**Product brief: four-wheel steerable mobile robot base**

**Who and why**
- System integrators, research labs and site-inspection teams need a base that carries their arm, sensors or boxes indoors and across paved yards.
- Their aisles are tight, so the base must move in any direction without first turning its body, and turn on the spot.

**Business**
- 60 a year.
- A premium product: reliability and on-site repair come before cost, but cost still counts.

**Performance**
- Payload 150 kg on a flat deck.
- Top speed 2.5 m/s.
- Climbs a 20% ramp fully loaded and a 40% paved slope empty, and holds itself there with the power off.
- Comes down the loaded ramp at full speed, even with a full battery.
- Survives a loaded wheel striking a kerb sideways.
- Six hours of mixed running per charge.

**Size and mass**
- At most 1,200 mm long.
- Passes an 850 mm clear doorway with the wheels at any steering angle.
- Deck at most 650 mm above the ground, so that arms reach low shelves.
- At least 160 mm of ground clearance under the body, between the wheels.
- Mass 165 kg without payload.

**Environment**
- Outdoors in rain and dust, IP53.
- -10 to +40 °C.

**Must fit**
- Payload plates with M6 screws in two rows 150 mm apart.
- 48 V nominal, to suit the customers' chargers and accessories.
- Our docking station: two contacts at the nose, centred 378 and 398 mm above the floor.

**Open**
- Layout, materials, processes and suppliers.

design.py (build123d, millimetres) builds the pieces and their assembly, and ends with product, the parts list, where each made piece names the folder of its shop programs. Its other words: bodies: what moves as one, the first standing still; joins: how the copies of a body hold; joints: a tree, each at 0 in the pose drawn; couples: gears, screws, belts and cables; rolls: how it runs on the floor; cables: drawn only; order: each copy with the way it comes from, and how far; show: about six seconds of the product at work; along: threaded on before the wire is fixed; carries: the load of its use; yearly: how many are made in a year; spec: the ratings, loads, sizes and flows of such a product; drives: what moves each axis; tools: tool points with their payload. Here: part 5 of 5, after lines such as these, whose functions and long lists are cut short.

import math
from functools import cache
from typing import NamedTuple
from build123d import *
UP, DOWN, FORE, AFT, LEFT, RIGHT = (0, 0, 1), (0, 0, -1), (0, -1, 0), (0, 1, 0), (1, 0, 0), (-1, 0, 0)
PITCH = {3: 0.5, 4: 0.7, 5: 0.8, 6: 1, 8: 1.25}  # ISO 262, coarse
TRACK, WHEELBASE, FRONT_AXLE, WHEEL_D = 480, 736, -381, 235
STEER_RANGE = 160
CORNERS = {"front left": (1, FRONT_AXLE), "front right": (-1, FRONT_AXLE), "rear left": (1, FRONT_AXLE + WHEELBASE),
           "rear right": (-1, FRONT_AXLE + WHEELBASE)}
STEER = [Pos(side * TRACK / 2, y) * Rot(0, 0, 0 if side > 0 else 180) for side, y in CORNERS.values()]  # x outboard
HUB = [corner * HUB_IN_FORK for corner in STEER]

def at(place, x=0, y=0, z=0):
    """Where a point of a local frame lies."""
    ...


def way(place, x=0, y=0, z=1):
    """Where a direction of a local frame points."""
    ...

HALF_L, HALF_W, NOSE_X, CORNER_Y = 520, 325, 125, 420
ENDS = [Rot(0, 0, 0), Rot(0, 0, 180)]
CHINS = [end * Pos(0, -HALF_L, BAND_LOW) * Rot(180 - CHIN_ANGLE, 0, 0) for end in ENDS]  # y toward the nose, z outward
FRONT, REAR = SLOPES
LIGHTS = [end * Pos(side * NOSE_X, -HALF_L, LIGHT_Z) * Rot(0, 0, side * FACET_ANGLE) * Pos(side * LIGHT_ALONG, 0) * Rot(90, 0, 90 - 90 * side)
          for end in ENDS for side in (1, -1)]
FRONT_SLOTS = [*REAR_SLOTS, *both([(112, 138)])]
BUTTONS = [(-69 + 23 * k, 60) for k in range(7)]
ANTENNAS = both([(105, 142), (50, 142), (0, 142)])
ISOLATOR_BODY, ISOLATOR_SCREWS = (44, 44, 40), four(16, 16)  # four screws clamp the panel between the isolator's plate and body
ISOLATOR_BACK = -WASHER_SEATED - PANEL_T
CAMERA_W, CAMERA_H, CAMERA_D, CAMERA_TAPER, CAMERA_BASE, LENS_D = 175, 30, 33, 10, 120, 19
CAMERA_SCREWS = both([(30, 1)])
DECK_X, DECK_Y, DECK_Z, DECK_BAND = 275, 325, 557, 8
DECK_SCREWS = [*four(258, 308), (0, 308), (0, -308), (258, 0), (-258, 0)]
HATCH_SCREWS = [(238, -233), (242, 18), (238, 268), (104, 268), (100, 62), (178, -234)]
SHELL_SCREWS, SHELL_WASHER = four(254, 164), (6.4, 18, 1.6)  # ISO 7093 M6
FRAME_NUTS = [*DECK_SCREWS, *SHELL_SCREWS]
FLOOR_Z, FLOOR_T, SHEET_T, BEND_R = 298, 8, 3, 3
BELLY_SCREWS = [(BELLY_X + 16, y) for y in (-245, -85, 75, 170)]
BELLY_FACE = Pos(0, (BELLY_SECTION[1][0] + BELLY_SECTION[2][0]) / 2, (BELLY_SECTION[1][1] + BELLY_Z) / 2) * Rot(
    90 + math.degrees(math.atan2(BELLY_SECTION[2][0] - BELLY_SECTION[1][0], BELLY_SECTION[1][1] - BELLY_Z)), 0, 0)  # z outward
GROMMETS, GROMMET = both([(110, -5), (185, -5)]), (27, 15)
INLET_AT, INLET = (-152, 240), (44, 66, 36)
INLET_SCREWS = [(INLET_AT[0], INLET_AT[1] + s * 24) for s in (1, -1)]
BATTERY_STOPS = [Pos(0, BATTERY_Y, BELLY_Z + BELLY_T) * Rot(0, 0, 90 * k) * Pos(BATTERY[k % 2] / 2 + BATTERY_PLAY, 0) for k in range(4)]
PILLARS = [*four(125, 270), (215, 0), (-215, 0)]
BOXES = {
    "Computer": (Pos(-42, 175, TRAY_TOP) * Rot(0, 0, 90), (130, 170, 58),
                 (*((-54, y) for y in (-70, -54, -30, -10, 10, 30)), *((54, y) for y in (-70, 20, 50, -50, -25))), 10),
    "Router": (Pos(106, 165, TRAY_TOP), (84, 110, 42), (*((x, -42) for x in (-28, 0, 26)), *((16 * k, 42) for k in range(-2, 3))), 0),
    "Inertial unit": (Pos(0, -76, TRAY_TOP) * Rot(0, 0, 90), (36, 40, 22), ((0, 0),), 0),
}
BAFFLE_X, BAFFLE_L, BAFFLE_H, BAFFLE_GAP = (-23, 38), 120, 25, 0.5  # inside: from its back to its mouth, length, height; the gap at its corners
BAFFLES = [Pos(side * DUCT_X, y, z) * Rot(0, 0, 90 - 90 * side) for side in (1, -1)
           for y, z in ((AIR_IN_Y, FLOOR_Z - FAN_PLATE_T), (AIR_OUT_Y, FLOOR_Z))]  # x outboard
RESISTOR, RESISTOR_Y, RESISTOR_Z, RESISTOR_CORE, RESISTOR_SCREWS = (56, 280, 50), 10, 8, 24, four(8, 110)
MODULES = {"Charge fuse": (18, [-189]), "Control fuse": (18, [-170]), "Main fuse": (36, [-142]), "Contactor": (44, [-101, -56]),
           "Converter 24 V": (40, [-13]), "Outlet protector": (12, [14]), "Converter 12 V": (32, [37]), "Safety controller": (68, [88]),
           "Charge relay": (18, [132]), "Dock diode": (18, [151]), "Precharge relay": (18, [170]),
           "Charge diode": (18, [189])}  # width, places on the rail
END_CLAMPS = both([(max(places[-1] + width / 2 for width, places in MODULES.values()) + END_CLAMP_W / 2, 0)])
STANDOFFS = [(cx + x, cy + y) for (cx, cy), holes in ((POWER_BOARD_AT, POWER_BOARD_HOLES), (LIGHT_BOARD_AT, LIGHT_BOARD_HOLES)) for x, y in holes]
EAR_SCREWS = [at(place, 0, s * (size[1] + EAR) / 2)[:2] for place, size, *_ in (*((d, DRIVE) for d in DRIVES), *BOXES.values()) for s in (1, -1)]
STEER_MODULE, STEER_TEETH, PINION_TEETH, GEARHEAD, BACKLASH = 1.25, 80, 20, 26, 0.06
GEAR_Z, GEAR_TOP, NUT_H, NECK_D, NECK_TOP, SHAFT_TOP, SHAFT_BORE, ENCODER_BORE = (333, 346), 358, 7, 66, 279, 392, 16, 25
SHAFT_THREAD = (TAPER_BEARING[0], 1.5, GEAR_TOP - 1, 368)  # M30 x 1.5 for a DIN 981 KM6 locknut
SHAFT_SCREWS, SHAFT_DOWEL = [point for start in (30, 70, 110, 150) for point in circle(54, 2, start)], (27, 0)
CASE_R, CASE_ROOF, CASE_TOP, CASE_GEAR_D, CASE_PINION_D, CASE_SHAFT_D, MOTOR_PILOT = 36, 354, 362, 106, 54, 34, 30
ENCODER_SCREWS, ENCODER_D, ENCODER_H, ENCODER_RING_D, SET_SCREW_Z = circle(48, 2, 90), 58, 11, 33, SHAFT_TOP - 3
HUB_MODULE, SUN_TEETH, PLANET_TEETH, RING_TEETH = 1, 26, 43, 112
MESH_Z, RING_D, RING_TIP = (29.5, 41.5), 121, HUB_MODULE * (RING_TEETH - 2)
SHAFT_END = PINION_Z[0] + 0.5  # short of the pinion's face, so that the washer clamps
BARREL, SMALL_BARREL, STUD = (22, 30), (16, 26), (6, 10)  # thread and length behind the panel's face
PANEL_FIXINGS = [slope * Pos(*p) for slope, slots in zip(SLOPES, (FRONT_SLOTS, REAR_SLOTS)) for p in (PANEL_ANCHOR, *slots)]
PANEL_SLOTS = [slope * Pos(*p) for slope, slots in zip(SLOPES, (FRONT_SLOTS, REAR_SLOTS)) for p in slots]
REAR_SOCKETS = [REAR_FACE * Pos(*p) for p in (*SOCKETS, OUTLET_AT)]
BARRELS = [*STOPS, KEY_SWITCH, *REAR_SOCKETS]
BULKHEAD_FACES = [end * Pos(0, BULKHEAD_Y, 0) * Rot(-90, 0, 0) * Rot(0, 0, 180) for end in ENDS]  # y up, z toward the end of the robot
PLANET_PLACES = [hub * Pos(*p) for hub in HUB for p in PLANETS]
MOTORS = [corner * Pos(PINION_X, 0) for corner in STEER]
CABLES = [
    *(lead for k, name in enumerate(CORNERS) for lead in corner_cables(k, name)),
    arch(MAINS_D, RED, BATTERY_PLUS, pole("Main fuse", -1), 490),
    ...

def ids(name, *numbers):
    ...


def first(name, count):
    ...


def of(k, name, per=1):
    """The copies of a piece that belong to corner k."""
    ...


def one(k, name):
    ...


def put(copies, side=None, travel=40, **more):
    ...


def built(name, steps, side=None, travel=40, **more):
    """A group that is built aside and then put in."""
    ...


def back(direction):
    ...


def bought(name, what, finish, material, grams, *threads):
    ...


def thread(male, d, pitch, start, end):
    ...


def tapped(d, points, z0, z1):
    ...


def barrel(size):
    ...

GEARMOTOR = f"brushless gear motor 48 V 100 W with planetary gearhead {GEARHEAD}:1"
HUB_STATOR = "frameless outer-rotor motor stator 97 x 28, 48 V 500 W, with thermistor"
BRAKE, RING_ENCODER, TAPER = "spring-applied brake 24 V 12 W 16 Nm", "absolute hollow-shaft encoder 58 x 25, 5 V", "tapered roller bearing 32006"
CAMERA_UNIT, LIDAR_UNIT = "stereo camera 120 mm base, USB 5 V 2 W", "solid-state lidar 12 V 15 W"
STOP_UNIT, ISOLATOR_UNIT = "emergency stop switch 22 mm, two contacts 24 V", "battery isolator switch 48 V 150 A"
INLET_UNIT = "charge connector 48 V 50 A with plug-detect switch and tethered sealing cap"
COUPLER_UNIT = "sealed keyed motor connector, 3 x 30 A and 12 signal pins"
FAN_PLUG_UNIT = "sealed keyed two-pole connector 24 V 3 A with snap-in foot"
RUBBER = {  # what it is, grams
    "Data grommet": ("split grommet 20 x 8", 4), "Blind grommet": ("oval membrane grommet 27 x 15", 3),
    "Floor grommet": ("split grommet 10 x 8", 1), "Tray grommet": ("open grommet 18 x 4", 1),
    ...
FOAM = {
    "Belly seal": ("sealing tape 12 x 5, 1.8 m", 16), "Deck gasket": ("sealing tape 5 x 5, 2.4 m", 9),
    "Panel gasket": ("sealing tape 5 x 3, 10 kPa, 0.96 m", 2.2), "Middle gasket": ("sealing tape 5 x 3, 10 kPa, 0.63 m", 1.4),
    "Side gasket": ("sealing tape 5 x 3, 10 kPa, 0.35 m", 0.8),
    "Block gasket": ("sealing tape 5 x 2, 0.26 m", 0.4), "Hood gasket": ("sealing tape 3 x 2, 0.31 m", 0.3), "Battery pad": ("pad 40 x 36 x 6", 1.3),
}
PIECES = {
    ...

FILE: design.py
    **bought("Pinion washer", "shaft end washer 4.3 x 16 x 1.5", "zinc steel", "steel", 2),
    **bought("Shell washer", "wide washer ISO 7093 6.4 x 18 x 1.6", "zinc steel", "steel", 3),
    "Spring washer": {"bought": "bowed bearing spring washer 15.2 x 21 x 0.3", "finish": "blackened steel", "material": "spring steel",
                      "grams": 0.3, "flexible": True},
    **bought("Key", "parallel key DIN 6885 A 8 x 7 x 25", "steel", "steel", 10),
    **bought("Axle key", "parallel key DIN 6885 A 4 x 4 x 40", "steel", "steel", 4),
    **bought("Tab washer", "tab washer DIN 5406 MB6 30 x 49 x 1.25", "steel", "steel", 8),
    **bought("Locknut", "bearing locknut DIN 981 KM6 M30 x 1.5", "steel", "steel", 43,
             thread(False, *SHAFT_THREAD[:2], (0, 0, 0), (0, 0, NUT_H))),
    **bought("Bearing cone", TAPER, "steel", "steel", 115),
    **bought("Bearing cup", TAPER, "steel", "steel", 55),
    **bought("Steering seal", "radial shaft seal 45 x 62 x 7", "black rubber", "rubber NBR", 14),
    **bought("Hub seal", "radial shaft seal 30 x 42 x 7", "black rubber", "rubber NBR", 8),
    **bought("Grease seal", "radial shaft seal 35 x 45 x 5", "black rubber", "rubber NBR", 6),
    **{k: v for name, (what, grams) in RUBBER.items() for k, v in bought(name, what, "black rubber", "rubber EPDM", grams).items()},
    **{k: v for name, (what, grams) in FOAM.items()
       for k, v in bought(name, f"self-adhesive closed-cell foam {what}", "black rubber", "foam", grams).items()},
    **{name: {"bought": f"circlip {size}", "finish": "blackened steel", "material": "spring steel", "grams": grams, "flexible": True}
       for name, size, grams in (("Circlip", "DIN 471 24 x 1.2", 2), ("Rotor circlip", "DIN 471 20 x 1.2", 1.3),
                                 ("Bore circlip", "DIN 472 47 x 1.75", 6))},
    **bought("Steering motor", GEARMOTOR, "#30343a paint", "aluminium", 1050),
    **bought("Steering motor shaft", GEARMOTOR, "steel", "steel", 30, *tapped(4, [(0, 0)], SHAFT_END, SHAFT_END + 10)),
    **bought("Steering encoder", RING_ENCODER, "blue plastic", "aluminium", 45),
    **bought("Steering encoder ring", RING_ENCODER, "steel", "steel", 40,
             thread(False, 3, PITCH[3], (ENCODER_RING_D / 2, 0, SET_SCREW_Z), (ENCODER_BORE / 2, 0, SET_SCREW_Z))),
    **bought("Stator", HUB_STATOR, "blackened steel", "steel", 800),
    **bought("Winding", HUB_STATOR, "copper", "copper", 430),
    **bought("Magnet ring", "frameless outer-rotor magnet ring 106 x 30, 20 poles", "nickel", "steel", 250),
    **bought("Brake", BRAKE, "zinc steel", "steel", 560),
    **bought("Brake armature", BRAKE, "steel", "steel", 140),
    **bought("Brake counter plate", BRAKE, "steel", "steel", 155),
    **bought("Brake disc", BRAKE, "blackened steel", "steel", 90),
    **bought("Wheel encoder", "magnetic encoder read head with Hall sensors, 5 V", "green plastic", "plastic", 20),
    **bought("Wheel encoder ring", "magnetic pole ring 48 x 40", "blackened steel", "steel", 18),
    **bought("Battery",
             "LiFePO4 battery 48 V 30 Ah, 90 A, 150 A peak, with protection, shunt, thermistors, terminated CAN monitor, warning contact and socket",
             "#27508f plastic", "plastic", 17000),
    **bought("Battery plug", "keyed touch-safe power plug 48 V 150 A, with six signal pins and latch", "red plastic", "plastic", 90),
    **bought("Hub plug", COUPLER_UNIT, "black plastic", "plastic", 12),
    **bought("Hub socket", COUPLER_UNIT, "black plastic", "plastic", 12),
    **bought("Charge lug", "angled ring lug M5 for 2.5 mm2", "nickel", "copper", 2),
    **bought("Inlet cap", INLET_UNIT, "black rubber", "rubber EPDM", 6),
    **bought("Charge inlet", INLET_UNIT, "black plastic", "plastic", 110,
             *tapped(4, [(0, y - INLET_AT[1]) for _, y in INLET_SCREWS], 0, -10)),
    **bought("Servo drive", "servo drive 48 V 15 A, 30 A peak, CANopen with switchable bus termination, safe torque off, brake output with 12 V hold",
             "#3a3f48 paint", "aluminium", 290),
    **bought("Computer", "fanless computer 12 V 45 W with two terminated CAN ports", "#202226 paint", "aluminium", 1700),
    **bought("Router", "5G and Wi-Fi router 12 V 8 W", "#b9bdc4 paint", "aluminium", 500),
    **bought("Inertial unit", "inertial measurement unit USB 5 V", "orange plastic", "aluminium", 55),
    **bought("Braking resistor", "finned braking resistor 2 ohm 5%, 800 W in forced air, IP65, with thermal switches 60 C and 200 C", "aluminium",
             "aluminium", 1200, *tapped(4, RESISTOR_SCREWS, 0, 11)),
    **bought("Resistor spacer", "ceramic spacer sleeve 10 x 4.5 x 8", "white plastic", "ceramic", 1.4),
    **bought("Duct fan", "fan 60 x 25, IP68, 24 V 11 W, 40 m3/h at 160 Pa", "black plastic", "plastic", 110),
    **bought("Fan socket", FAN_PLUG_UNIT, "black plastic", "PA6", 1.5),
    **bought("Fan plug", FAN_PLUG_UNIT, "black plastic", "PA6", 1),
    **bought("Baffle post", "hexagon pillar M4 x 25", "stainless steel", "stainless steel", 8, thread(True, 4, PITCH[4], (0, 0, 0), (0, 0, -FLOOR_T)),
             *tapped(4, [(0, 0)], BAFFLE_H, BAFFLE_H - 8)),
    **bought("Baffle mat", "knitted stainless wire filter mat 120 x 25 x 8, pores under 2 mm", "stainless steel", "stainless steel", 5),
    **bought("Duct guard", "flat finger guard 60 mm", "stainless steel", "stainless steel", 20),
    **bought("Duct seal", "self-adhesive silicone foam tape 5 x 3, 1.1 m", "red rubber", "foam", 5),
    **bought("Duct grommet", "split three-hole silicone grommet 20 x 2", "red rubber", "silicone", 2),
    **bought("Rail", "DIN rail 35 x 7.5", "zinc steel", "steel", 130),
    **bought("End clamp", "snap-on end clamp with steel claws for 35 mm top-hat rail", "grey plastic", "plastic", 6),
    **bought("Main fuse", "DIN rail fuse holder with fuse 100 A 80 V", "white plastic", "plastic", 200),
    **bought("Contactor", "DIN rail contactor 48 V 150 A, coil 24 V", "grey plastic", "plastic", 450),
    **bought("Converter 24 V", "DIN rail DC converter 48 V to 24 V 240 W", "#9aa0a8 paint", "aluminium", 450),
    **bought("Converter 12 V", "DIN rail DC converter 48 V to 12 V 120 W", "#9aa0a8 paint", "aluminium", 330),
    **bought("Safety controller", "DIN rail safety controller with CAN port, 24 V 6 W", "yellow plastic", "plastic", 420),
    **bought("Charge relay", "DIN rail relay 48 V 25 A", "grey plastic", "plastic", 110),
    **bought("Charge diode", "DIN rail ideal-diode module 60 V 20 A", "grey plastic", "plastic", 90),
    **bought("Dock diode", "DIN rail ideal-diode module 60 V 20 A with input bleeder and input-voltage contact", "grey plastic", "plastic", 100),
    **bought("Outlet protector", "DIN rail electronic fuse 24 V 4 A, limits at 5 A", "grey plastic", "plastic", 60),
    **bought("Precharge relay", "DIN rail precharge relay 48 V with resistor 22 ohm, coil 24 V", "grey plastic", "plastic", 120),
    **bought("Control fuse", "DIN rail fuse holder with fuse 16 A 80 V", "white plastic", "plastic", 60),
    **bought("Charge fuse", "DIN rail fuse holder with fuse 20 A 80 V", "white plastic", "plastic", 60),
    **bought("Light strip", "LED light bar with polycarbonate diffuser 24 V 2 W", "#19e05a plastic", "PC", 6),
    **bought("Fan", "fan 60 x 15, 24 V 2 W", "black plastic", "plastic", 45),
    **bought("Fan filter", "filter mat 58 x 4", "black rubber", "foam", 1),
    **bought("Fan guard", "fan filter guard 60 mm", "#25262a plastic", "plastic", 12),
    **bought("Camera", CAMERA_UNIT, "#0c0d0f plastic", "aluminium", 160, *tapped(3, CAMERA_SCREWS, -CAMERA_D, 6 - CAMERA_D)),
    **bought("Camera lens", CAMERA_UNIT, "#77777a plastic", "glass", 2),
    **bought("Lidar", LIDAR_UNIT, "#57524f paint", "aluminium", 700),
    **bought("Lidar window", LIDAR_UNIT, "#d6c818 plastic", "glass", 20),
    **bought("Lidar plug", LIDAR_UNIT, "#0b8c99 plastic", "plastic", 8),
    **bought("Stop button", STOP_UNIT, "#4a1418 plastic", "plastic", 25, barrel(BARREL)),
    **bought("Stop cap", STOP_UNIT, "#e8202f plastic", "plastic", 6),
    **bought("Isolator", ISOLATOR_UNIT, "yellow plastic", "plastic", 60),
    **bought("Isolator knob", ISOLATOR_UNIT, "red plastic", "plastic", 10),
    **bought("Isolator body", "contact block 48 V 150 A for the isolator", "black plastic", "plastic", 120,
             *tapped(3, ISOLATOR_SCREWS, ISOLATOR_BACK, ISOLATOR_BACK - 10)),
    **bought("Key switch", "key switch 22 mm with two flats, 24 V", "black plastic", "plastic", 40, barrel(BARREL)),
    **bought("Socket", "sealed panel socket 22 mm with cap", "black plastic", "plastic", 22, barrel(BARREL)),
    **bought("Push button", "lit push button switch 16 mm 24 V", "stainless steel", "stainless steel", 15, barrel(SMALL_BARREL)),
    **bought("Antenna", "hinged rod antenna", "black plastic", "plastic", 14, barrel(STUD)),
    **bought("Panel nut", "panel nut M22 x 1", "black plastic", "plastic", 2, thread(False, BARREL[0], 1, (0, 0, 0), (0, 0, 4))),
    **bought("Button nut", "panel nut M16 x 1", "nickel", "brass", 3, thread(False, SMALL_BARREL[0], 1, (0, 0, 0), (0, 0, 3))),
    **bought("Hatch pull", "snap-in flush pull 92 x 37", "black plastic", "PA6", 18),
}

# Gears and tapered bearings run in grease, each in a sealed room.
BODIES, JOINTS, COUPLES, DRIVEN = {"frame": ["Floor plate-1"]}, [], [], []
CLINCHED = {one(k, "Clinch nut"): one(x < 0, "Side wall") if x else one(y < 0, "Bulkhead") for k, (x, y) in enumerate(FRAME_NUTS)}
JOINS = [
    *([wall, "Floor plate-1", "weld"]
      for wall in (*first("Side wall", 2), *first("Bulkhead", 2), *first("Rib", 4))),  # MIG stitch welds; the tabs' slots are plug-welded shut
    *([bulkhead, wall, "weld"] for bulkhead in first("Bulkhead", 2) for wall in first("Side wall", 2)),
    *([one(k, "Rib"), one(k // 2, "Bulkhead"), "weld"] for k in range(4)),
    *([side, "Belly pan-1", "weld"] for side in ("Left belly side-1", "Right belly side-1")),  # watertight seams
    *([stop, "Belly pan-1", "weld"] for stop in first("Battery stop", len(BATTERY_STOPS))),
    *([copy, wall, "press"] for copy, wall in CLINCHED.items()),
    *([copy, side, "glue"] for k, side in enumerate(("Left belly side-1", "Right belly side-1"))
      for copy in of(k, "Belly spacer", len(BELLY_SCREWS))),
    *([copy, "Belly pan-1", "snap"] for copy in first("Blind grommet", len(GROMMETS))),
    *([copy, one(k, "Bulkhead"), "snap"] for k in (0, 1) for copy in (one(k, "Middle edging"), *of(k, "Side edging", 2))),
    *([copy, "Tray-1", "snap"] for copy in ("Tray edging-1", "Tray grommet-1")),
    *([one(k, "Battery pad"), one(k // 2, "Battery strap"), "glue"] for k in range(4)),
    *([copy, "Shell-1", "glue"] for copy in ("Panel gasket-1", "Middle gasket-1", *first("Side gasket", 2))),
    *([copy, "Deck-1", "glue"] for copy in ("Deck gasket-1", *first("Hatch gasket", 2))),
    ["Hood gasket-1", "Camera hood-1", "glue"], ["Hood bush-1", "Camera hood-1", "press"], ["Belly seal-1", "Floor plate-1", "glue"],
    ["Battery mat-1", "Belly pan-1", "glue"], ["Floor seal-1", "Floor plate-1", "glue"], ["Floor grommet-1", "Floor plate-1", "snap"],
    ["Data grommet-1", "Floor plate-1", "snap"], ["Battery plug-1", "Battery-1", "snap"],
    *([copy, "Tray-1", "press"] for copy in first("Standoff", len(STANDOFFS))),
    *([copy, one(k, "Duct roof"), how] for k in (0, 1)
      for piece, per, how in (("Duct side", 2, "weld"), ("Duct standoff", 4, "press"), ("Duct grommet", 1, "snap")) for copy in of(k, piece, per)),
    *([copy, "Floor plate-1", "glue"] for copy in first("Duct seal", 2)),
    *([one(k, "Fan socket"), one(k, "Fan plate"), "snap"] for k in (0, 1)),
    *([copy, one(k, "Baffle"), "press"] for k in range(len(BAFFLES)) for copy in of(k, "Mat stud", 2)),
    *([copy, "Rail-1", "snap"] for name, (_, places) in MODULES.items() for copy in first(name, len(places))),
    *([copy, "Rail-1", "snap"] for copy in first("End clamp", len(END_CLAMPS))),
    *([copy, "Shell-1", "glue"] for copy in first("Light strip", 4)),
    # The knurled inserts are melted in with a hot tip, not pressed cold
    *([copy, "Shell-1", "press"] for copy in (*first("Panel insert", len(PANEL_FIXINGS)), *first("Block insert", 4))),
    *([copy, "Lidar hanger-1", "press"] for copy in (*first("Hanger insert", 4), *first("Lidar insert", 4))),
    *([copy, "Camera hood-1", "press"] for copy in first("Hood insert", 4)),
    # The knob comes fitted to its spindle; the pulls, like the charging strips, are also bedded in sealant
    ["Isolator knob-1", "Isolator-1", "press"], ["Hatch pull-1", "Left hatch-1", "snap"], ["Hatch pull-2", "Right hatch-1", "snap"],
]
ON_FORK = {"Steering shaft": 1, "Bearing cone": 2, "Key": 1, "Steering gear": 1, "Locknut": 1, "Steering encoder ring": 1, "Fork": 1,
           "Bearing spacer": 1, "Tab washer": 1, "Fork gusset": 2, "Fork dowel": 1, "Fork screw": len(SHAFT_SCREWS), "Index pin": 1, "Index nut": 1,
           "Dog screw": 1, "Set screw": 1, "Shaft bush": 1, "Axle bush": 1, "Spring washer": 1, "Lead guard": 1, "Guard screw": 2,
           "Fork edging": 1, "Knee edging": 1, "Hub plug": 1, "Hub socket": 1, "Brake armature": 1, "Brake counter plate": 1, "Rotor circlip": 1,
           "Cable cover": 1, "Cover screw": 4, "Axle": 1, "Axle key": 1, "Axle dowel": 1, "Axle screw": 4, "Wheel bearing inner": 1, "Brake": 1,
           "Stator": 1, "Winding": 1, "Circlip": 1, "Wheel encoder": 1, "Rotor bearing inner": 2,
           "Planet carrier": 1, "Planet pin": 3, "Planet bearing inner": 3, "End bearing inner": 1}
ON_WHEEL = {"Rim": 1, "Tyre": 1, "Inner cover": 1, "Hub seal": 1, "Wheel bearing outer": 1, "Inner O-ring": 1, "Inner rim screw": 6, "End cover": 1,
            "Ring gear": 1, "End bearing outer": 1, "Outer O-ring": 1,
            "Hub disc": 1, "Outer rim screw": 6, "Disc screw": 9, "Bore circlip": 1, "Grease wall": 1, "Grease seal": 1}
ON_ROTOR = {"Sun gear": 1, "Rotor hub": 1, "Rotor bell": 1, "Bell screw": 3, "Magnet ring": 1, "Brake disc": 1, "Wheel encoder ring": 1,
            "Rotor bearing outer": 2}
ON_PINION = {"Steering pinion": 1, "Steering motor shaft": 1, "Pinion washer": 1, "Pinion screw": 1}
CORNER_JOINS = [  # what is joined, to what, and how
    ("Bearing cup", "Steering housing", "press"), ("Steering seal", "Steering housing", "press"), ("Key", "Steering shaft", "press"),
    ("Shaft bush", "Steering shaft", "press"), ("Fork edging", "Fork", "glue"), ("Knee edging", "Fork", "glue"),
    ("Axle bush", "Axle", "press"), ("Fork gusset", "Fork", "weld"), ("Fork dowel", "Steering shaft", "press"), ("Axle dowel", "Axle", "press"),
    ("Axle key", "Axle", "press"),
    ("Hub seal", "Inner cover", "press"), ("Wheel bearing outer", "Inner cover", "press"), ("Wheel bearing inner", "Axle", "press"),
    ("Wheel encoder", "Stator", "glue"), ("Circlip", "Axle", "snap"), ("Wheel encoder ring", "Rotor hub", "glue"),
    ("Rotor bearing outer", "Rotor hub", "press"), ("Rotor circlip", "Axle", "snap"), ("Bore circlip", "Inner cover", "snap"),
    ("Grease wall", "Rim", "press"), ("Grease seal", "Grease wall", "press"),
    ("Magnet ring", "Rotor bell", "glue"), ("Planet pin", "Planet carrier", "press"), ("End bearing outer", "End cover", "press"),
    ("Tyre", "Rim", "glue"),
    ("Ring gear", "Rim", "press"), ("Sun gear", "Rotor bell", "press"),  # on their knurls, and bonded as well
]
PER_CORNER = {"Bearing cup": 2, **ON_FORK, **ON_WHEEL, **ON_ROTOR}
for k, name in enumerate(CORNERS):
    for body, contents in (("fork", ON_FORK), ("wheel", ON_WHEEL), ("rotor", ON_ROTOR), ("pinion", ON_PINION)):
        BODIES[f"{name} {body}"] = [copy for piece, per in contents.items() for copy in of(k, piece, per)]
    JOINTS += [
        {"name": f"{name} steering", "type": "hinge", "on": "frame", "moves": f"{name} fork", "at": at(STEER[k], z=FLOOR_Z), "axis": UP,
         "range": [-STEER_RANGE, STEER_RANGE]},
        {"name": f"{name} pinion", "type": "hinge", "on": "frame", "moves": f"{name} pinion", "at": at(MOTORS[k], z=CASE_TOP), "axis": UP},
        *({"name": f"{name} {part}", "type": "hinge", "on": f"{name} fork", "moves": f"{name} {part}", "at": at(HUB[k]), "axis": LEFT}
          for part in ("wheel", "rotor")),
    ]
    COUPLES.append({"follows": f"{name} pinion", "drive": f"{name} steering", "ratio": -STEER_TEETH / PINION_TEETH,
                    "between": [one(k, "Steering pinion"), one(k, "Steering gear")]})
    for n in range(3 * k, 3 * k + 3):
        planet = f"{name} planet {n % 3 + 1}"
        BODIES[planet] = [one(n, "Planet gear"), one(n, "Planet bearing outer")]
        JOINTS.append({"name": planet, "type": "hinge", "on": f"{name} fork", "moves": planet, "at": at(PLANET_PLACES[n], z=sum(MESH_Z) / 2),
                       "axis": LEFT})
        COUPLES.append({"follows": planet, "drive": f"{name} wheel", "ratio": RING_TEETH / PLANET_TEETH,
                        "between": [one(n, "Planet gear"), one(k, "Ring gear")]})
        JOINS += [[one(n, "Planet bearing outer"), one(n, "Planet gear"), "press"], [one(n, "Planet bearing inner"), one(n, "Planet pin"), "press"]]
    # The sun meshes with all three planets, not only the first
    COUPLES.append({"follows": f"{name} rotor", "drive": f"{name} planet 1", "ratio": -PLANET_TEETH / SUN_TEETH,
                    "between": [one(k, "Sun gear"), one(3 * k, "Planet gear")]})
    JOINS += [[copy, one(k, other), how] for piece, other, how in CORNER_JOINS for copy in of(k, piece, PER_CORNER.get(piece, 1))]
    JOINS += [[copy, "Floor plate-1", "press"] for copy in (one(k, "Housing dowel"), one(k, "Case dowel"), *of(k, "Diamond pin", 2))]
    DRIVEN += [
        # 0.32 Nm at 3000 rpm through 26:1 and 4:1, at 80%. Scrubbing a loaded tyre at rest takes 17 Nm, and 40 on two diagonal wheels.
        {"joint": f"{name} steering", "by": [one(k, "Steering motor"), one(k, "Steering motor shaft")], "rated": 26, "peak": 55, "speed": 170,
         "brake": False},
        {"joint": f"{name} wheel", "by": [one(k, "Stator"), one(k, "Magnet ring")], "rated": 23.5, "peak": 55, "speed": 1219, "brake": True},
    ]


def steering_steps(k, name):
    cups, cones, away = of(k, "Bearing cup", 2), of(k, "Bearing cone", 2), math.copysign(160, CORNERS[name][1])
    diamonds = of(k, "Diamond pin", 2)
    return [
        put([one(k, "Housing dowel"), diamonds[0]], DOWN), put([one(k, "Case dowel"), diamonds[1]], UP),
        *built(f"{name} spindle", [put(one(k, "Steering housing")), put([cups[0], cones[0]], DOWN), put(one(k, "Steering seal"), DOWN),
                                   *built(f"{name} shaft", [put(one(k, "Steering shaft")), put(one(k, "Fork dowel"), DOWN)], DOWN, 130),
                                   put(one(k, "Bearing spacer"), UP, 90), put([cups[1], cones[1]], UP, 85),
                                   put(one(k, "Key"), way(STEER[k], 1, 0, 0)), put(one(k, "Shaft bush"), DOWN)],
               DOWN, 110),
        put(of(k, "Housing screw", 4), DOWN),
        put(one(k, "Steering gear"), path=[[0, 0, 66], [0, away, 0]]), put(one(k, "Tab washer"), UP), put(one(k, "Locknut"), UP),
        put(one(k, "Dog screw"), UP),
        *built(f"{name} gear case", [put(one(k, "Gear case")), put(one(k, "Stop screw"), DOWN, 60)], path=[[0, 0, 88], [0, away, 0]]),
        put(of(k, "Case screw", 4), DOWN),
        put([one(k, "Steering encoder"), one(k, "Steering encoder ring")], UP, 30), put(of(k, "Encoder screw", 2), UP, 30),
        put(one(k, "Set screw"), way(STEER[k], 1, 0, 0), 15),
        *built(f"{name} motor", [put([one(k, "Steering motor"), one(k, "Steering motor shaft")]),
                                 *(put(one(k, piece), DOWN) for piece in ("Steering pinion", "Pinion washer", "Pinion screw"))],
               path=[[0, 0, 38], [0, away, 0]]),
        put(of(k, "Motor screw", 4), UP, 20),
    ]


def hub_steps(k, name):
    out, inboard = way(HUB[k]), back(way(HUB[k]))

    def bearing(kind, n=k):
        return [one(n, f"{kind} bearing inner"), one(n, f"{kind} bearing outer")]

    planets = [step for n in range(3 * k, 3 * k + 3)
               for step in (put(one(n, "Planet pin"), inboard),
                            *built(f"planet {n + 1}", [put(one(n, "Planet gear")), put(bearing("Planet", n), inboard)], inboard))]
    return [
        put(one(k, "Axle")), put(one(k, "Axle dowel"), inboard), put(one(k, "Axle bush"), inboard),
        *built(f"{name} inner cover", [put(one(k, "Inner cover")), put(one(k, "Hub seal"), inboard), put(bearing("Wheel"), out),
                                       put(one(k, "Bore circlip"), out), put(one(k, "Inner O-ring"), out)], out, 150),
        put(one(k, "Axle key"), UP), put([one(k, piece) for piece in ("Brake", "Brake armature", "Brake disc", "Brake counter plate")], out, 125),
        put([one(k, "Stator"), one(k, "Winding")], out, 110), put(one(k, "Circlip"), out, 80), put(one(k, "Wheel encoder"), out, 80),
        *built(f"{name} rotor hub", [put(one(k, "Rotor hub")), put(bearing("Rotor", 2 * k), out), put(bearing("Rotor", 2 * k + 1), out),
                                     put(one(k, "Wheel encoder ring"), inboard)], out, 70),
        put(one(k, "Rotor circlip"), out, 55),
        *built(f"{name} bell", [put(one(k, "Rotor bell")), put(one(k, "Sun gear"), out), put(one(k, "Magnet ring"), inboard, 50)], out, 105),
        put(of(k, "Bell screw", 3), out),
        *built(f"{name} tyre", [put(one(k, "Rim")), put(one(k, "Tyre"), out, 145),
                                *built(f"{name} grease wall", [put(one(k, "Grease wall")), put(one(k, "Grease seal"), out)], out, 50),
                                put(one(k, "Ring gear"), out, 45)], out, 140),
        put(of(k, "Inner rim screw", 6), inboard),
        *built(f"{name} carrier", [put(one(k, "Planet carrier")), *planets], out, 45), put(one(k, "Spring washer"), out),
        *built(f"{name} end cover", [put(one(k, "End cover")), put(bearing("End"), inboard), put(one(k, "Outer O-ring"), out)], out, 50),
        put(one(k, "Hub disc"), out), put(of(k, "Disc screw", 9), out), put(of(k, "Outer rim screw", 6), out),
    ]


def wheel_steps(k, name):
    out, gussets = way(HUB[k]), of(k, "Fork gusset", 2)
    return [
        *built(f"{name} fork", [put(one(k, "Fork")), put(gussets[0], way(STEER[k], 0, 1, 0)), put(gussets[1], way(STEER[k], 0, -1, 0)),
                                put(one(k, "Index nut"), UP), put(one(k, "Index pin"), UP),
                                put(one(k, "Fork edging"), DOWN), put(one(k, "Knee edging"), UP)], DOWN),
        put(of(k, "Fork screw", len(SHAFT_SCREWS)), DOWN), put(one(k, "Lead guard"), DOWN), put(of(k, "Guard screw", 2), DOWN),
        *built(f"{name} hub", hub_steps(k, name), out, 170),
        put(of(k, "Axle screw", 4), back(out)), put([one(k, "Hub plug"), one(k, "Hub socket")], back(out)),
        put(one(k, "Cable cover"), back(out)), put(of(k, "Cover screw", 4), back(out)),
    ]


def duct_steps(k, side):
    """What stands under a side wall's flange comes down beside it and goes in sideways; the screws go in from below."""
    def under_flange(copies, lift):
        return put(copies, path=[[0, 0, lift], [-side * 80, 0, 0], [0, 0, 240]])

    sides = of(k, "Duct side", 2)
    return [
        under_flange([one(k, "Duct seal"), *of(k, "Resistor spacer", 4)], 20),
        under_flange(one(k, "Braking resistor"), 20), put(of(k, "Resistor screw", 4), DOWN, 50),
        {"group": f"duct {k + 1}", "steps": [put(one(k, "Duct roof")), put(of(k, "Duct standoff", 4), UP), put(sides[0], LEFT), put(sides[1], RIGHT),
                                             put(one(k, "Duct grommet"), DOWN, 80)]},
        under_flange(f"@duct {k + 1}", 62), put(of(k, "Duct screw", 4), DOWN),
    ]


def air_steps():
    """Fans, baffles and mats go in from below when all else is in place, and come out the same way."""
    fans = [step for k in (0, 1) for step in built(f"duct fan {k + 1}", [
        put(one(k, "Fan plate")), put(one(k, "Duct fan"), UP), put(one(k, "Duct guard"), UP), put(of(k, "Duct fan screw", 4), UP),
        put([one(k, "Fan socket"), one(k, "Fan plug")], UP)], DOWN, 60)]
    baffles = [step for k in range(len(BAFFLES)) for step in built(f"baffle {k + 1}", [
        put(one(k, "Baffle")), put(of(k, "Mat stud", 2), DOWN), put(one(k, "Baffle mat"), UP)], DOWN)]
    return [*fans, put(first("Baffle post", 2 * len(BAFFLES)), DOWN), *baffles, put(first("Baffle screw", 2 * len(BAFFLES)), DOWN)]


def fitting(copies, washers, nuts, slope):
    return [put(washers, way(slope)), put(copies, way(slope), 50), put(nuts, back(way(slope)))]


def out_of_shell(k):
    """Off the inside of a chin, to the middle of the shell and up through its top."""
    return [way(CHINS[k], z=-20), way(ENDS[k], 0, 260, 0), (0, 0, 300)]


def wall_steps(copy, side, travel):
    """A wall gets its clinch nuts before it is welded in."""
    return built(copy.lower(), [put(copy), put([clinched for clinched, wall in CLINCHED.items() if wall == copy], DOWN, 15)], side, travel)


FRONT_OUT, REAR_OUT = way(FRONT), way(REAR)
FRONT_FIXINGS = range(1, len(FRONT_SLOTS) + 2)
REAR_FIXINGS = range(FRONT_FIXINGS.stop, len(PANEL_FIXINGS) + 1)
TRAY_STEPS = [
    put("Tray-1"), put(first("Standoff", len(STANDOFFS)), DOWN), put(["Tray edging-1", "Tray grommet-1"], DOWN), put("Rail-1", UP),
    put(first("Rail screw", 2), UP),
    put([*first("Servo drive", 8), *(f"{name}-1" for name in BOXES)], UP), put(first("Ear screw", len(EAR_SCREWS)), UP, 70),
    put(["Power board-1", "Light board-1"], UP), put(first("Board screw", len(STANDOFFS)), UP),
    put([copy for name, (_, places) in MODULES.items() for copy in first(name, len(places))], UP), put(first("End clamp", len(END_CLAMPS)), UP),
]

SHELL_STEPS = [
    put("Shell-1"), put(ids("Panel insert", *FRONT_FIXINGS), FRONT_OUT), put(ids("Panel insert", *REAR_FIXINGS), REAR_OUT),
    put(first("Block insert", 4), FORE),
    put(["Middle gasket-1", *first("Side gasket", 2)], FRONT_OUT), put("Panel gasket-1", REAR_OUT),
    *(put(one(k, "Light strip"), way(light)) for k, light in enumerate(LIGHTS)),
    *(step for k, chin in enumerate(CHINS)
      for step in (put(of(k, "Fan", 2), path=out_of_shell(k)), put(of(k, "Fan filter", 2), way(chin)), put(of(k, "Fan guard", 2), way(chin)),
                   put(of(k, "Fan screw", 8), way(chin)),
                   put(of(k, "Fan nut", 8), path=out_of_shell(k)))),
    *built("docking block", [put("Charging block-1"), put(first("Charging strip", 2), FORE), put(first("Strip sleeve", 4), AFT),
                             put(first("Strip screw", 4), AFT),
                             *(put(first(piece, 2), AFT) for piece in ("Charge lug", "Lug washer", "Lug screw")), put("Block gasket-1", AFT)], FORE),
    put(first("Block screw", 4), FORE),
]
FRONT_STEPS = [
    put("Front panel-1"),
    *built("camera", [put("Camera hood-1"), put([*first("Hood insert", 4), "Hood gasket-1"], back(FRONT_OUT)), put("Hood bush-1", FORE),
                     put(["Camera-1", *first("Camera lens", 2)], FORE), put(first("Camera screw", 2), AFT, 15)], FRONT_OUT),
    put(first("Hood screw", 4), back(FRONT_OUT)), *fitting(["Stop button-1", "Stop cap-1"], "Panel washer-1", "Panel nut-1", FRONT),
]
REAR_STEPS = [
    put("Rear panel-1"), *fitting(["Stop button-2", "Stop cap-2"], "Panel washer-2", "Panel nut-2", REAR),
    *fitting(["Isolator-1", "Isolator knob-1"], "Isolator gasket-1", "Isolator body-1", REAR), put(first("Isolator screw", 4), REAR_OUT),
    *fitting(["Key switch-1", *first("Socket", len(REAR_SOCKETS))],
             *(ids(name, *range(3, len(BARRELS) + 1)) for name in ("Panel washer", "Panel nut")), REAR),
    *fitting(*(first(name, len(BUTTONS)) for name in ("Push button", "Button washer", "Button nut")), REAR),
    *fitting(*(first(name, len(ANTENNAS)) for name in ("Antenna", "Antenna washer", "Antenna nut")), REAR),
]
BELLY_STEPS = [
    put("Belly pan-1"), put("Left belly side-1", LEFT), put("Right belly side-1", RIGHT), put(first("Belly spacer", 8), UP),
    put(first("Battery stop", len(BATTERY_STOPS)), UP, 110),
    put("Skid plate-1", DOWN), put(first("Skid screw", 4), UP, 120),
    put(first("Blind grommet", len(GROMMETS)), way(BELLY_FACE)), put("Battery mat-1", UP, 110), put("Battery-1", UP, 110),
]
ORDER = [
    put("Floor plate-1"), *wall_steps("Bulkhead-1", UP, 40), *wall_steps("Bulkhead-2", UP, 40), *wall_steps("Side wall-1", LEFT, 80),
    *wall_steps("Side wall-2", RIGHT, 80), put(first("Rib", 4), UP, 20),
    put(["Floor seal-1", "Belly seal-1", "Floor grommet-1", "Data grommet-1"], DOWN),
    *(step for k, name in enumerate(CORNERS) for step in steering_steps(k, name)),
    *(put([one(k, "Middle edging"), *of(k, "Side edging", 2)], back(way(face))) for k, face in enumerate(BULKHEAD_FACES)),
    put(["Charge inlet-1", "Inlet cap-1"], DOWN), put(first("Inlet screw", 2), UP),
    *built("hanger", [put("Lidar hanger-1"), put(first("Hanger insert", 4), UP), put(first("Lidar insert", 4), DOWN)], DOWN, 60),
    put(first("Hanger screw", 4), UP),
    *(step for k, side in enumerate((1, -1)) for step in duct_steps(k, side)),
    *(step for k, name in enumerate(CORNERS) for step in wheel_steps(k, name)),
    *(step for k in (0, 1) for step in built(f"strap {k + 1}", [put(one(k, "Battery strap")), put(of(k, "Battery pad", 2), DOWN, 80)], UP, 230)),
    put(first("Strap screw", 4), UP), put(first("Pillar", len(PILLARS)), UP),
    *built("tray", TRAY_STEPS, UP, 150), put(first("Tray screw", len(PILLARS)), UP),
    *built("shell", SHELL_STEPS, UP, 260), put(first("Deck spacer", len(DECK_SCREWS)), UP),
    *(put(first(piece, len(SHELL_SCREWS)), UP) for piece in ("Shell spacer", "Shell washer", "Shell screw")),
    put(["Lidar-1", "Lidar window-1", "Lidar plug-1"], DOWN), put(first("Lidar screw", 4), DOWN, 60),
    *built("front panel", FRONT_STEPS, FRONT_OUT), put(["Panel screw-1", *first("Shoulder screw", len(FRONT_SLOTS))], FRONT_OUT),
    *built("rear panel", REAR_STEPS, REAR_OUT),
    put(["Panel screw-2", *first("Shoulder screw", len(PANEL_SLOTS))[len(FRONT_SLOTS):]], REAR_OUT),
    *built("deck", [put("Deck-1"), put("Deck gasket-1", DOWN)], UP), put(first("Deck screw", len(DECK_SCREWS)), UP, 50),
    # The battery rides in the belly, on a trolley jack under the skid: both roll in between the wheels and are raised. Its plug goes on through
    # the right hatch.
    *built("belly", BELLY_STEPS, path=[[0, 0, -108], [0, 20, 0], [560, 0, 0]]), put(first("Belly screw", 8), DOWN),
    put("Battery plug-1", path=[[0, 0, 90], [-40, 0, 0], [0, 0, 100]]),
    put(first("Hatch gasket", 2), UP), put(["Left hatch-1", "Right hatch-1"], UP), put(first("Hatch pull", 2), UP),
    put(first("Hatch screw", 2 * len(HATCH_SCREWS)), UP),
    *air_steps(),
]
SPIN = round(math.degrees(math.atan2(WHEELBASE, TRACK)))  # the wheels stand so for turning on the spot


def steered(*angles):
    return {f"{name} steering": angle for name, angle in zip(CORNERS, angles)}


product = {
    "name": "Four-wheel steerable mobile robot base",
    "yearly": 60,
    "pieces": PIECES,
    "bodies": BODIES,
    "joins": JOINS,
    "joints": JOINTS,
    "couples": COUPLES,
    "drives": DRIVEN,
    "tools": [{"on": "Deck-1", "at": [0, 0, DECK_Z], "payload_kg": 150}],
    "rolls": {"along": FORE, "wheels": [[f"{name} wheel", one(k, "Tyre")] for k, name in enumerate(CORNERS)]},
    "cables": CABLES,
    "order": ORDER,
    "show": [
        {"move": {"roll": 450}, "seconds": 1.4},
        {"move": steered(-SPIN, SPIN, SPIN, -SPIN), "seconds": 0.7},
        {"move": steered(90, 90, 90, 90), "seconds": 1},
        {"move": steered(-90, -90, -90, -90), "seconds": 1.2},
        {"move": steered(0, 0, 0, 0), "seconds": 0.7},
        {"move": {"roll": 0}, "seconds": 1.4},
    ],
    "carries": [{"on": ["Deck-1"], "newtons": 1472}],
    "spec": {"size": [2 * HALF_L, 2 * HALF_W, DECK_Z], "grams": 165000, "volts": 48, "ip": 53, "run_hours": 6},
}
